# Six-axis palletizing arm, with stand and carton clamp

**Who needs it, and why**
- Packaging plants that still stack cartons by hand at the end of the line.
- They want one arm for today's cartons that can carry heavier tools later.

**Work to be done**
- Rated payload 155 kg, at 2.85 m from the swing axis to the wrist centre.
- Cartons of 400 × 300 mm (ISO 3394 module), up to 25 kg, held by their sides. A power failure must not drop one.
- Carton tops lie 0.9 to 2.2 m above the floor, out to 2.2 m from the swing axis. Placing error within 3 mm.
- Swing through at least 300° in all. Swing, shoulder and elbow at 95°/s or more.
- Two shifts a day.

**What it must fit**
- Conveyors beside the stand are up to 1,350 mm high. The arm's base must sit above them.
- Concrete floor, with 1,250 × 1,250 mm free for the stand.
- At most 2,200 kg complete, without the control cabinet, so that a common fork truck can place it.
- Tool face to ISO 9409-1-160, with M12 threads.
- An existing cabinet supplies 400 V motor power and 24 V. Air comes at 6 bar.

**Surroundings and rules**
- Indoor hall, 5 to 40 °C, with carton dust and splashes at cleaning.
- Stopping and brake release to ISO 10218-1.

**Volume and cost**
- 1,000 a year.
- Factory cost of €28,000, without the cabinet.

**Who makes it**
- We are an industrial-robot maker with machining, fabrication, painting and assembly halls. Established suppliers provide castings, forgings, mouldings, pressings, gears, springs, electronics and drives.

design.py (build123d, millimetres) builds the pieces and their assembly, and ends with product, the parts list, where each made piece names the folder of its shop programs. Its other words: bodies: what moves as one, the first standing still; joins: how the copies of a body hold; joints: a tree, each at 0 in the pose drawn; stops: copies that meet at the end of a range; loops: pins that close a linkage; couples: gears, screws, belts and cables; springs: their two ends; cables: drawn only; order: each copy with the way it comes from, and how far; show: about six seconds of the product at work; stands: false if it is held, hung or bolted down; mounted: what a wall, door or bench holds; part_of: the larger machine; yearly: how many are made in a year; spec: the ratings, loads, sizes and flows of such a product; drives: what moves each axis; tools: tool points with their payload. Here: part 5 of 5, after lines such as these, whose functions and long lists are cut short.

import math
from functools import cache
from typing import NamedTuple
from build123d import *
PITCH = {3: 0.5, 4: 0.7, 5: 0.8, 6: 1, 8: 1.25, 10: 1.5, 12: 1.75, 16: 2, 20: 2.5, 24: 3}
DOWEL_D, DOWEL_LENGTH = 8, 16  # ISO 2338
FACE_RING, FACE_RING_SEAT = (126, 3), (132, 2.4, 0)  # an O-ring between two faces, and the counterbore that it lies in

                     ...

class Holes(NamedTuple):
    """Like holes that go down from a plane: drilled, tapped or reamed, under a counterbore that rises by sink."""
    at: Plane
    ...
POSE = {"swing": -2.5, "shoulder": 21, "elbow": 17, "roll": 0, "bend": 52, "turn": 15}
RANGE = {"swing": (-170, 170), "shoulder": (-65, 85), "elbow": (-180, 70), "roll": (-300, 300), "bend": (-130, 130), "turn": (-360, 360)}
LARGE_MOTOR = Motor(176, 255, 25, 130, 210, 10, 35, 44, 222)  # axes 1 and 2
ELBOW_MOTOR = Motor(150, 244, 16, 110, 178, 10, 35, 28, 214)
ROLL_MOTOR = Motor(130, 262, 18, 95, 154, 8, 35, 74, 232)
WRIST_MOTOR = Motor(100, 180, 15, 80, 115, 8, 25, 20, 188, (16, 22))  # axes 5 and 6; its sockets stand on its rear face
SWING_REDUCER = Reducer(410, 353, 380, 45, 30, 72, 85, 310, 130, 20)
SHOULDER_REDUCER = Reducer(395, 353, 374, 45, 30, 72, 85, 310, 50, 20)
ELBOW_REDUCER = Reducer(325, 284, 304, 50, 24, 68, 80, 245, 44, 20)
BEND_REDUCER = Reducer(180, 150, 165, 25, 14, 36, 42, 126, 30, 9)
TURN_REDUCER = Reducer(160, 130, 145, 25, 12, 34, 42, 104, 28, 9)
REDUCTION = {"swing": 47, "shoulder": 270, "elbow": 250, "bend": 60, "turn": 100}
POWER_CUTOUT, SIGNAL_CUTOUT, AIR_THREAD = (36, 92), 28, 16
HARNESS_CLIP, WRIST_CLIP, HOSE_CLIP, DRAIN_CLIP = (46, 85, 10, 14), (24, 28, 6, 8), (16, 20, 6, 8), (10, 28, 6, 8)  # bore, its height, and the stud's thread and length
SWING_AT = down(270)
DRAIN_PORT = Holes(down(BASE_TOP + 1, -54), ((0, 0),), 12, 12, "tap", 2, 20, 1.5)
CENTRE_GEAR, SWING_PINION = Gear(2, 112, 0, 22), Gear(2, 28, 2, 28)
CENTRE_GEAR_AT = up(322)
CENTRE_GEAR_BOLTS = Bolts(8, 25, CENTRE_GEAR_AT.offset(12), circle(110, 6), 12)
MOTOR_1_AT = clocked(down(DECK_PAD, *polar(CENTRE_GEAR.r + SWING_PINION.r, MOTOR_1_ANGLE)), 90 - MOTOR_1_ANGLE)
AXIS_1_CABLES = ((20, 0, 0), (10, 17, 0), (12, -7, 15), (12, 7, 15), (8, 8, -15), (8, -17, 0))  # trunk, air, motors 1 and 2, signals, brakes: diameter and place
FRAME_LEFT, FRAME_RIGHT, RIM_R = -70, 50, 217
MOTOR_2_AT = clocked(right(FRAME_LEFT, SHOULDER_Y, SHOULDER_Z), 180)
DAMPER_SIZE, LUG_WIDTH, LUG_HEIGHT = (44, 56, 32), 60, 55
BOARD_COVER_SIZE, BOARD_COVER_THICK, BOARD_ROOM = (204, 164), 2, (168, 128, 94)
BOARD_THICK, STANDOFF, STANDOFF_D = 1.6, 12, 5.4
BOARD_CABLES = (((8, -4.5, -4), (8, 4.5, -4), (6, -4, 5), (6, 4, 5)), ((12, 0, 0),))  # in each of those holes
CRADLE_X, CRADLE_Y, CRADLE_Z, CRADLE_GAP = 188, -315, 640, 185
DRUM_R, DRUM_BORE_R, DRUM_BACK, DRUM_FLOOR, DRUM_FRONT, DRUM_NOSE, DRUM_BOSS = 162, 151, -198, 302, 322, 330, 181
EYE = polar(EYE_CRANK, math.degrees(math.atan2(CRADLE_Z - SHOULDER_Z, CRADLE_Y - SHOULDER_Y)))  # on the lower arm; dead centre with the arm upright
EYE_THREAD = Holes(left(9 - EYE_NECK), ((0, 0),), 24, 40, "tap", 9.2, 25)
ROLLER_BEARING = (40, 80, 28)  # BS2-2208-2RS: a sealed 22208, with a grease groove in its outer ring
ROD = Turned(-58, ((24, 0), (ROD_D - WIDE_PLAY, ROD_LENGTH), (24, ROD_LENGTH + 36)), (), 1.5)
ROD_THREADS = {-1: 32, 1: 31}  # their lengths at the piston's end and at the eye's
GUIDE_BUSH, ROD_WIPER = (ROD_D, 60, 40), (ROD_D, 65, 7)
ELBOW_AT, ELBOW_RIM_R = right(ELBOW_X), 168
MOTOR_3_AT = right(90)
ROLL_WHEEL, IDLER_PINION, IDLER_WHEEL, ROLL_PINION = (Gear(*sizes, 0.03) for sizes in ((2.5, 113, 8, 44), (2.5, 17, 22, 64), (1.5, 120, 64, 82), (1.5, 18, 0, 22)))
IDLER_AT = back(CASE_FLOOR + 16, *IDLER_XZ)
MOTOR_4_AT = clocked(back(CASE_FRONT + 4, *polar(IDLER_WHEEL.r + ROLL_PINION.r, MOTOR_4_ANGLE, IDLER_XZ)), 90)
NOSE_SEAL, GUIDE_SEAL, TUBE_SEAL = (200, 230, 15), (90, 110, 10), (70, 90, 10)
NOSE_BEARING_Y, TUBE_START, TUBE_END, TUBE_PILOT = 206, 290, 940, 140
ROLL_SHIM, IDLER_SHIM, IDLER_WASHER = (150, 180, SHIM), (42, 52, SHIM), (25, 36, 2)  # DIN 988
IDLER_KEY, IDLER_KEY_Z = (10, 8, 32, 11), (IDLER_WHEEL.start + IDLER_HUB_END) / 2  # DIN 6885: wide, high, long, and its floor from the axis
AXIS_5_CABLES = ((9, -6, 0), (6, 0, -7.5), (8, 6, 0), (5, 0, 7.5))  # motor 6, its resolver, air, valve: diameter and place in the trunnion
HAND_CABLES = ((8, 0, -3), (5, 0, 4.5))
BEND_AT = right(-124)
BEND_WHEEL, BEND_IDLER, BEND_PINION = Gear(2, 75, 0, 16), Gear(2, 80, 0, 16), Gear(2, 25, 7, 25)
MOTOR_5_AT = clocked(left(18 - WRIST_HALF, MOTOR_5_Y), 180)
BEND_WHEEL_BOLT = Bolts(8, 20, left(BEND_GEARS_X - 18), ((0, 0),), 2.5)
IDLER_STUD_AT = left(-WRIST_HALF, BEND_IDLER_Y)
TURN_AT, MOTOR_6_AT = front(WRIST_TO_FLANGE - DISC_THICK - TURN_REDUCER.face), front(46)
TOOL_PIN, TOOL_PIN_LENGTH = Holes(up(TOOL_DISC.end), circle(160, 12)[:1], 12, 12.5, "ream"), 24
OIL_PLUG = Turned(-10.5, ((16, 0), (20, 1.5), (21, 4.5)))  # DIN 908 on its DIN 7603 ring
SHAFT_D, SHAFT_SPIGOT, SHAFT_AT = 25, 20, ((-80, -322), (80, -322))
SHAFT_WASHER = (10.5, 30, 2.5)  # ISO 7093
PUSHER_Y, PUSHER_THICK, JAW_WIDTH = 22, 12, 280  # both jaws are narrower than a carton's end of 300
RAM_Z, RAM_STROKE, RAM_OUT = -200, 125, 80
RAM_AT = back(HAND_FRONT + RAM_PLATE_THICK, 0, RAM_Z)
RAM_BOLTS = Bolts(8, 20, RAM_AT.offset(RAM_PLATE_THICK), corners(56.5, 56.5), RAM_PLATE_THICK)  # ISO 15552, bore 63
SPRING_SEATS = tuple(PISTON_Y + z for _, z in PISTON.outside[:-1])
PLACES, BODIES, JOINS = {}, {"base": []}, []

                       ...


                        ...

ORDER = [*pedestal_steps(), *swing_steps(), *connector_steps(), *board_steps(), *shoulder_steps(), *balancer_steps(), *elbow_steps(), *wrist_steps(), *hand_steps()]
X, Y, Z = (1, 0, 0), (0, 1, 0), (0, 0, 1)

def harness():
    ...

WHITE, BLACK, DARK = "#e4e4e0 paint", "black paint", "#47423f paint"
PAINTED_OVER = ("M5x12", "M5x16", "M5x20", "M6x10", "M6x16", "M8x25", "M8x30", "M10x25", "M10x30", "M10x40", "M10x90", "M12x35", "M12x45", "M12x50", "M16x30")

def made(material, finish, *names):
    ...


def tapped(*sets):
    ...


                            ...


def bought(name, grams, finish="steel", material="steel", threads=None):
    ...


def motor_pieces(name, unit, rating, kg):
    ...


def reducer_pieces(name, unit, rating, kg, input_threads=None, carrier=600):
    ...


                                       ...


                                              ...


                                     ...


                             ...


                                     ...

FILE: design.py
def pieces():
    out = {**made("mild steel S235", BLACK, "Foot plate", "Foot rib", "Leg", "Rail", "Top beam", "Knee", "Top plate", "Cable fin"),
           **made("ductile iron", WHITE, "Base", "Gearbox foot", "Frame", "Balancer housing", "Lower arm", "Elbow housing", "Roll shaft", "Arm tube", "Seal sleeve"), **made("ductile iron", "blackened steel", "Piston", "Guide tube"),
           **made("aluminium A356", WHITE, "Gear cover", "Wrist housing", "Wrist cover", "Tilt housing", "Tilt cover", "Large motor cover", "Elbow motor cover", "Roll motor cover"),
           **made("mild steel S235", WHITE, "Sync bracket", "Balancer lid", "Keeper", "Frame bracket", "Elbow bracket"), **made("steel DC01", WHITE, "Balancer cap", "Board cover"),
           **made("mild steel S235", "zinc steel", "Connector plate"), **made("steel DC01", "zinc steel", "Option plate", "Bottom cover"),
           **made("foam", "black rubber", "Bottom gasket", "Connector gasket", "Option gasket", "Board gasket"),
           **made("alloy steel 42CrMo4", "steel", "Pull rod", "Rear shaft", "Front shaft", "Eye spacer", "Idler stud", "Trunnion", "Guide sleeve"), **made("alloy steel 42CrMo4", "blackened steel", "Stop pin", "Rod eye", "Tool disc"),
           **made("case-hardening steel 16MnCr5", "steel", "Centre gear", "Swing pinion", "Roll wheel", "Idler shaft", "Idler wheel", "Roll pinion", "Bend wheel", "Bend idler", "Bend pinion"),
           **made("spring steel", "blackened steel", "Outer spring", "Inner spring", "Core spring"), **made("acetal (POM)", "#d9cfa8 plastic", "Cable guide"), **made("FR4", "green plastic", "Measurement board", "Brake board"),
           **made("aluminium 6061-T6", "aluminium", "Cable tube", "Motor flange"), **made("aluminium 6061-T6", WHITE, "Tube hatch"), **made("aluminium 6061-T6", DARK, "Hand adapter", "Moving jaw"),
           **made("mild steel S235", DARK, "Hand plate", "Hand rail", "Hand post", "Hand sill", "Hand brace", "Fixed jaw", "Ram plate", "Side guard", "Rail cap"),
           **made("hardened shaft steel", "steel", "Guide shaft"), **made("rubber NBR", "black rubber", "Jaw pad", "Large motor gasket", "Elbow motor gasket", "Roll motor gasket", "Wrist gasket", "Tilt gasket"),
           **motor_pieces("Large", LARGE_MOTOR, "5.5 kW 26 N m, 70 at peak, 40 held by its brake, to 5000 rpm", 27), **motor_pieces("Elbow", ELBOW_MOTOR, "4.5 kW 22 N m, 55 at peak, to 5000 rpm", 21),
           **motor_pieces("Roll", ROLL_MOTOR, "3.4 kW 23 N m, 60 at peak, to 3000 rpm", 17), **motor_pieces("Wrist", WRIST_MOTOR, "2 kW 6.5 N m, 18 at peak, to 5000 rpm", 7),
           **reducer_pieces("Swing", SWING_REDUCER, 4900, 92, tapped(CENTRE_GEAR_BOLTS.tapped.within(SWING_AT))), **reducer_pieces("Shoulder", SHOULDER_REDUCER, 7000, 96), **reducer_pieces("Elbow", ELBOW_REDUCER, 4900, 56),
           **reducer_pieces("Bend", BEND_REDUCER, 1000, 10, tapped(BEND_WHEEL_BOLT.tapped.within(BEND_AT)), 500), **reducer_pieces("Turn", TURN_REDUCER, 450, 7),
           **bearing_pieces("Roller bearing", "sealed spherical roller bearing BS2-2208-2RS, greased", 570), **bearing_pieces("Nose bearing", "taper roller bearing 32934", 4400), **bearing_pieces("Tail bearing", "taper roller bearing 32930", 3900),
           **bearing_pieces("Idler bearing", "taper roller bearing 30205", 150), **bearing_pieces("Stud bearing", "ball bearing 6204", 110), **bearing_pieces("Tilt bearing", "ball bearing 61914-2RS C3", 350),
           "Tube seal": seal_piece(TUBE_SEAL, 40), "Nose seal": seal_piece(NOSE_SEAL, 220), "Guide seal": seal_piece(GUIDE_SEAL, 50),
           "Rod wiper": bought("wiper lip seal {} x {} x {} NBR".format(*ROD_WIPER), 15, "black rubber", "rubber NBR"), "Eye circlip": {**bought("circlip DIN 472 80 x 2.5", 22, "blackened steel", "spring steel"), "flexible": True},
           "Grease nipple": bought("grease nipple DIN 71412 A M6", 3, "zinc steel", threads=[male(6, PITCH[6], 0, -5.5)]),
           "Drain union": bought("push-in union for 10 mm hose, M12 x 1.5", 25, "brass", "brass", [male(DRAIN_PORT.d, DRAIN_PORT.pitch, 0, -9)]), "Drain cock": bought("drain cock for 10 mm hose", 70, "brass", "brass"),
           "Guide bush": bought("wrapped bronze bush 55 x 60 x 40", 150, "bronze", "phosphor bronze"), "Idler key": bought("parallel key DIN 6885 A {} x {} x {}".format(*IDLER_KEY), 19),
           "Idler washer": bought("support ring DIN 988 {} x {} x {}".format(*IDLER_WASHER), 8), "Trunnion circlip": {**bought("circlip DIN 471 70 x 2.5", 22, "blackened steel", "spring steel"), "flexible": True},
           "Roll shim": bought("shim ring DIN 988 {} x {} x {}".format(*ROLL_SHIM), 61), "Idler shim": bought("shim ring DIN 988 {} x {} x {}".format(*IDLER_SHIM), 6),
           "Face O-ring": bought("O-ring {} x {} NBR".format(*FACE_RING), 3, "black rubber", "rubber NBR"), "Earth lug": bought("ring terminal M6 for a 6 mm2 earth wire, with toothed washer", 4, "copper", "copper"),
           "Harness clip": clip_piece(*HARNESS_CLIP, 150), "Wrist clip": clip_piece(*WRIST_CLIP, 45), "Hose clip": clip_piece(*HOSE_CLIP, 30), "Drain clip": clip_piece(*DRAIN_CLIP, 25),
           "Oil plug": bought("oil plug DIN 908 M16 x 1.5 with sealing ring", 22, WHITE, threads=[male(16, 1.5, 0, OIL_PLUG.start)]), "Damper": bought("polyurethane stop buffer {} x {} x {} on a steel sole".format(*DAMPER_SIZE), 150, WHITE, "TPU"),
           "Power socket": bought("rectangular power connector, 36 pole 500 V 40 A, keyed bulkhead socket with flange seal", 320, "grey paint", "aluminium"), "Power plug": bought("rectangular power connector, 36 pole 500 V 40 A, keyed hood with side entry", 450, "grey paint", "aluminium"),
           "Signal socket": bought("round signal connector, 12 pole 24 V, keyed flange socket with seal", 45, "grey paint", "zinc"), "Signal plug": bought("round signal connector, 12 pole 24 V, keyed angled plug", 80, "grey paint", "zinc"),
           "Air union": bought("push-in bulkhead union for 10 mm hose, M16 x 1.5", 45, "brass", "brass", [male(AIR_THREAD, 1.5, 0, -24)]),
           "Junction": bought("harness junction with keyed plugs, air union and strain relief, 500 V 40 A", 300, "black plastic", "PA6-GF30"), "Battery": bought("lithium back-up battery pack 3.6 V 17 Ah with protection", 130, "black plastic", "ABS"),
           "Standoff": bought("self-clinching standoff M3 x 14", 2, threads=tapped(Holes(up(STANDOFF + BOARD_COVER_THICK), ((0, 0),), 3, STANDOFF + BOARD_COVER_THICK, "tap"))),
           "Board cable seal": cable_seal_piece(BOARD_CABLES[0], 7), "Trunk seal": cable_seal_piece(BOARD_CABLES[1], 8), "Deck cable seal": cable_seal_piece(AXIS_1_CABLES, 45), "Trunnion seal": cable_seal_piece(AXIS_5_CABLES, 25),
           "Hose seal": cable_seal_piece(HAND_CABLES, 6), "Button boot": bought("silicone push-button boot with guard collar, for a 12 mm hole", 1, "black rubber", "silicone"), "Tube plug": bought("ribbed flush plug for square tube 40 x 3", 8, "black plastic", "LDPE"),
           "Linear bush": bought("flanged oil-free guide bush 25 x 40 x 112, bronze with graphite", 760, "bronze", "phosphor bronze"), "Valve": bought("5/2 solenoid valve 24 V 2 W with spring return, inlet check valve and silencers", 320, "aluminium", "aluminium"),
           "Ram barrel": bought("air cylinder ISO 15552 63 x 125", 2100, "#6d6b6c paint", "aluminium", tapped(RAM_BOLTS.tapped.within(RAM_AT))),
           "Ram rod": bought("air cylinder ISO 15552 63 x 125", 750, threads=[male(16, 1.5, RAM_AT.origin.Y - PUSHER_Y, RAM_AT.origin.Y - PUSHER_Y + 32)]),
           "Anchor bolt": {**bought("concrete screw anchor 20 x 150, drawn down to the floor", 125, "zinc steel"), "hosted": True}, "Base bolt": {"bought": "ISO4017 M24x100", "finish": "blackened steel"}, "Base washer": {"bought": "ISO7089 M24", "finish": "blackened steel"},
           "Piston nut": bought("prevailing-torque nut ISO 7042 M24, class 10", 125, threads=tapped(Holes(up(24), ((0, 0),), 24, 24, "tap"))), "Thin nut M16": {"bought": "ISO4035 M16x1.5"}, "Wide washer": bought("wide washer ISO 7093 8.4 x 24 x 2", 6),
           "Dowel": {"bought": f"ISO2338 {DOWEL_D}x{DOWEL_LENGTH}"}, "Diamond pin": diamond_piece(DOWEL_D, DOWEL_LENGTH, 5), "Tool pin": diamond_piece(TOOL_PIN.d, TOOL_PIN_LENGTH, 16), "Shaft washer": bought("wide washer ISO 7093 {} x {} x {}".format(*SHAFT_WASHER), 12),
           **{name: {"bought": name.replace("Screw", "ISO4762"), "finish": WHITE if name[6:] in PAINTED_OVER else "zinc steel"} for name in PLACES if name.startswith("Screw")}}
    out["Pull rod"]["threads"] = [male(24, 3, ROD.start, ROD.start + ROD_THREADS[-1]), male(24, 3, ROD.end - ROD_THREADS[1], ROD.end)]
    out["Rod eye"]["threads"] = tapped(EYE_THREAD._replace(depth=-EYE_THREAD.at.origin.X - ROLLER_BEARING[1] / 2))
    return out


def axis(name, on, moves, link, at, way):
    return {"name": name, "type": "hinge", "on": on, "moves": moves, "at": point(link, *at), "axis": heading(link, way), "range": [end - POSE[name] for end in RANGE[name]]}


def spindle(body, on, at, way):
    return {"name": body, "type": "hinge", "on": on, "moves": body, "at": point(body, *at.origin), "axis": heading(body, way)}


def gear_pair(follows, drive, gear, driver, *between): return {"follows": follows, "drive": drive, "ratio": -driver.teeth / gear.teeth, "between": list(between)}
def reduced(follows, drive, way=1): return {"follows": follows, "drive": drive, "ratio": way * REDUCTION[drive], "between": [f"{drive.capitalize()} reducer input-1", f"{drive.capitalize()} reducer carrier-1"], "unit": True}
def drive(joint, name, k, rated, peak, speed): return {"joint": joint, "by": [f"{name} motor stator-{k}", f"{name} motor rotor-{k}"], "rated": rated, "peak": peak, "speed": speed, "brake": True}


def reach_to(swing, shoulder, elbow, seconds, **more):
    """A move in which axis 5 takes back the pitch of axes 2 and 3."""
    return {"move": {"swing": swing, "shoulder": shoulder, "elbow": elbow, "bend": -shoulder - elbow, **more}, "seconds": seconds}


product = {
    "name": "Six-axis palletizing arm, 155 kg at 2.85 m, on a pedestal, with a carton clamp",
    "yearly": 1000,
    "pieces": pieces(),
    "bodies": BODIES,
    # Welds are MAG: butt welds at the beams' mitres and the rail caps, fillets elsewhere. Their beads are not drawn
    # Dowels, lip seals, wrapped bushes and tube plugs are sold oversize, and are drawn at their seats' size
    # Screws take thread-locking compound. Flange sealant closes the oil joints that must seat on metal: the gear cover, the motor flange,
    # the cable tube and the carrier of gearbox 5. Compound, sealant and the gearboxes' oil are not listed
    # The screws of the six output joints are class 12.9, tightened to 37 (M8), 73 (M10), 128 (M12) and 318 N m (M16). With friction 0.15
    # they hold 21,400 N m at axes 1 and 2, 14,900 at axis 3, 3,000 at axis 5 and 1,600 at axis 6; their diamond pins only clock them.
    # Wrist housing and tilt housing are heat-treated to T6 before they are machined: as cast, their threads would strip.
    # Axis 4's wheel lies in oil: with friction 0.10 it holds 3,800, and its four dowels alone would bear the motor's peak of 2,660 at 200 MPa.
    "joins": JOINS,
    "joints": [axis("swing", "base", "frame", "frame", SWING_AT.origin, Z), axis("shoulder", "frame", "lower arm", "lower arm", (FRAME_RIGHT, 0, 0), (-1, 0, 0)),
               axis("elbow", "lower arm", "elbow housing", "elbow housing", ELBOW_AT.origin, (-1, 0, 0)), axis("roll", "elbow housing", "upper arm", "upper arm", (0, NOSE_BEARING_Y, 0), Y),
               axis("bend", "upper arm", "tilt", "tilt", (0, 0, 0), (-1, 0, 0)), axis("turn", "tilt", "hand", "tilt", TURN_AT.origin, Y),
               {"name": "clamp", "type": "slide", "on": "hand", "moves": "jaw", "at": point("hand", 0, PUSHER_Y, SHAFT_AT[0][1]), "axis": heading("hand", (0, -1, 0)), "range": [-RAM_OUT, RAM_STROKE - RAM_OUT]},
               {"name": "cradle", "type": "hinge", "on": "frame", "moves": "drum", "at": point("drum", 0, 0, 0), "axis": heading("drum", X)},
               {"name": "balancer", "type": "slide", "on": "drum", "moves": "rod", "at": point("drum", 0, DRUM_NOSE, 0), "axis": heading("drum", Y)},
               spindle("centre gear", "frame", CENTRE_GEAR_AT, Z), spindle("rotor 1", "frame", MOTOR_1_AT, Z), spindle("rotor 2", "frame", MOTOR_2_AT, X), spindle("rotor 3", "elbow housing", MOTOR_3_AT, X),
               spindle("roll idler", "elbow housing", IDLER_AT, Y), spindle("rotor 4", "elbow housing", MOTOR_4_AT, Y),
               spindle("bend wheel", "upper arm", BEND_AT, X), spindle("bend idler", "upper arm", IDLER_STUD_AT.offset(18), X), spindle("rotor 5", "upper arm", MOTOR_5_AT, X), spindle("rotor 6", "tilt", MOTOR_6_AT, Y)],
    "stops": [{"joint": "clamp", "at": at, "between": ["Ram rod-1", "Ram barrel-1"]} for at in (-RAM_OUT, RAM_STROKE - RAM_OUT)],
    "loops": [{"between": ["rod", "lower arm"], "at": point("lower arm", CRADLE_X, *EYE), "axis": heading("lower arm", X)}],
    "couples": [reduced("centre gear", "swing"), gear_pair("rotor 1", "centre gear", SWING_PINION, CENTRE_GEAR, "Swing pinion-1", "Centre gear-1"), reduced("rotor 2", "shoulder", -1), reduced("rotor 3", "elbow"),
                gear_pair("roll idler", "roll", IDLER_PINION, ROLL_WHEEL, "Idler shaft-1", "Roll wheel-1"), gear_pair("rotor 4", "roll idler", ROLL_PINION, IDLER_WHEEL, "Roll pinion-1", "Idler wheel-1"),
                reduced("bend wheel", "bend", -1), gear_pair("bend idler", "bend wheel", BEND_IDLER, BEND_WHEEL, "Bend idler-1", "Bend wheel-1"), gear_pair("rotor 5", "bend idler", BEND_PINION, BEND_IDLER, "Bend pinion-1", "Bend idler-1"),
                reduced("rotor 6", "turn")],
    # 13 kN with the lower arm upright and 34 kN at 85 degrees, where they take 7,100 N m off axis 2 at 630 MPa. Hot-coiled, peened and preset, with ground ends
    "springs": [{"copy": name, "from": ["rod", point("rod", 0, seat, 0)], "to": ["drum", point("drum", 0, DRUM_FLOOR, 0)]} for name, seat in zip(("Outer spring-1", "Inner spring-1", "Core spring-1"), SPRING_SEATS)],
    # With 155 kg on top of the clamp, the shoulder holds 12,000 N m at full reach; the balancer leaves its drive 5,890 at most, near 35 degrees.
    # The clamp's guides leave 1,000 N at the pads, for cartons to 25 kg. The bare wrist clears all of axis 5's range; the controller narrows it for the clamp.
    "drives": [drive("swing", "Large", 1, 4100, 10000, 110), drive("shoulder", "Large", 2, 5900, 15000, 110), drive("elbow", "Elbow", 1, 4650, 11000, 110), drive("roll", "Roll", 1, 980, 2400, 190),
               drive("bend", "Wrist", 2, 980, 2400, 150), drive("turn", "Wrist", 1, 430, 1100, 210), {"joint": "clamp", "by": ["Ram barrel-1", "Ram rod-1"], "rated": 1680, "peak": 1870, "speed": 300}],
    "tools": [{"on": "Tool disc-1", "at": point("hand", 0, 0, 0), "payload_kg": 155}],
    # Rails, all from the controller's cabinet, which is left out; its two-channel stop circuit opens the motor contactors and the brakes' release line.
    #   400 V three-phase, one drive a motor, by the power plug: 40 A peak for motors 1 and 2, 32 A for 3, 24 A for 4, 15 A for 5 and 6, with earth.
    #   24 V 5 A on that release line, by the power plug, lifts all six brakes through the brake board's diodes; a second 24 V line, which stays on,
    #   feeds only its buttons' contacts, one a brake; a third core tells the controller while any brake has power.
    #   The six brake cores run back in the board's cable, and join the motors' cables behind the power socket.
    #   24 V 0.5 A for the measurement board and the clamp's valve, by the signal plug; without it the 3.6 V battery feeds exciters and processor, which go on counting turns.
    #   Earth from the power socket to lugs on the connector plate and in the base, by each motor's cable to its link, and from the frame's junction to the lower arm.
    #   The base's bare feet, bolted on bare seats, earth the pedestal. The signal leads' screens meet on the measurement board, and are earthed at the signal socket.
    # Motors 1 and 2, with their brakes: a 12 mm cable each from the power socket. Motors 3 to 6, with their brakes: the 20 mm trunk to the frame's
    # junction and on to the elbow's, then 11 mm (3, 4) and 9 mm (5, 6) cables. Resolvers and thermistors: 6 mm leads to the measurement board, for
    # 3 to 6 by the 12 mm trunk, which also carries the valve's 5 mm lead. The boards reach the base's sockets by an 8 mm cable each.
    "cables": harness(),  # its small plugs and straps are not drawn
    "order": ORDER,
    "show": [reach_to(-65, 24, 2, 1.4, turn=-40, clamp=-RAM_OUT), {"move": {"clamp": 20}, "seconds": 0.4}, reach_to(-45, -18, -22, 1.0, roll=0), reach_to(40, -22, -20, 1.0, roll=25, turn=20),
             reach_to(110, 28, -10, 1.4, roll=0, turn=90), {"move": {"clamp": -RAM_OUT}, "seconds": 0.4}, reach_to(0, 0, 0, 1.6, turn=0, clamp=0)],
    "stands": False,
    "mounted": [f"{piece}-{k + 1}" for piece in ("Foot plate", "Anchor bolt") for k in range(len(PLACES[piece]))],
    "part_of": "palletizing cell, in whose floor the anchors sit",  # their length in the floor is left out
    "spec": {"grams": 1960000,  # the arm's 1,260 kg, with an estimate of 650 kg for the pedestal and 50 kg for the clamp
             "volts": 400, "mates": [["Tool disc-1", "PCD 160"]], "loads": [{"on": "Tool disc-1", "newtons": 1520, "way": [0, 0, -1]}]},
}
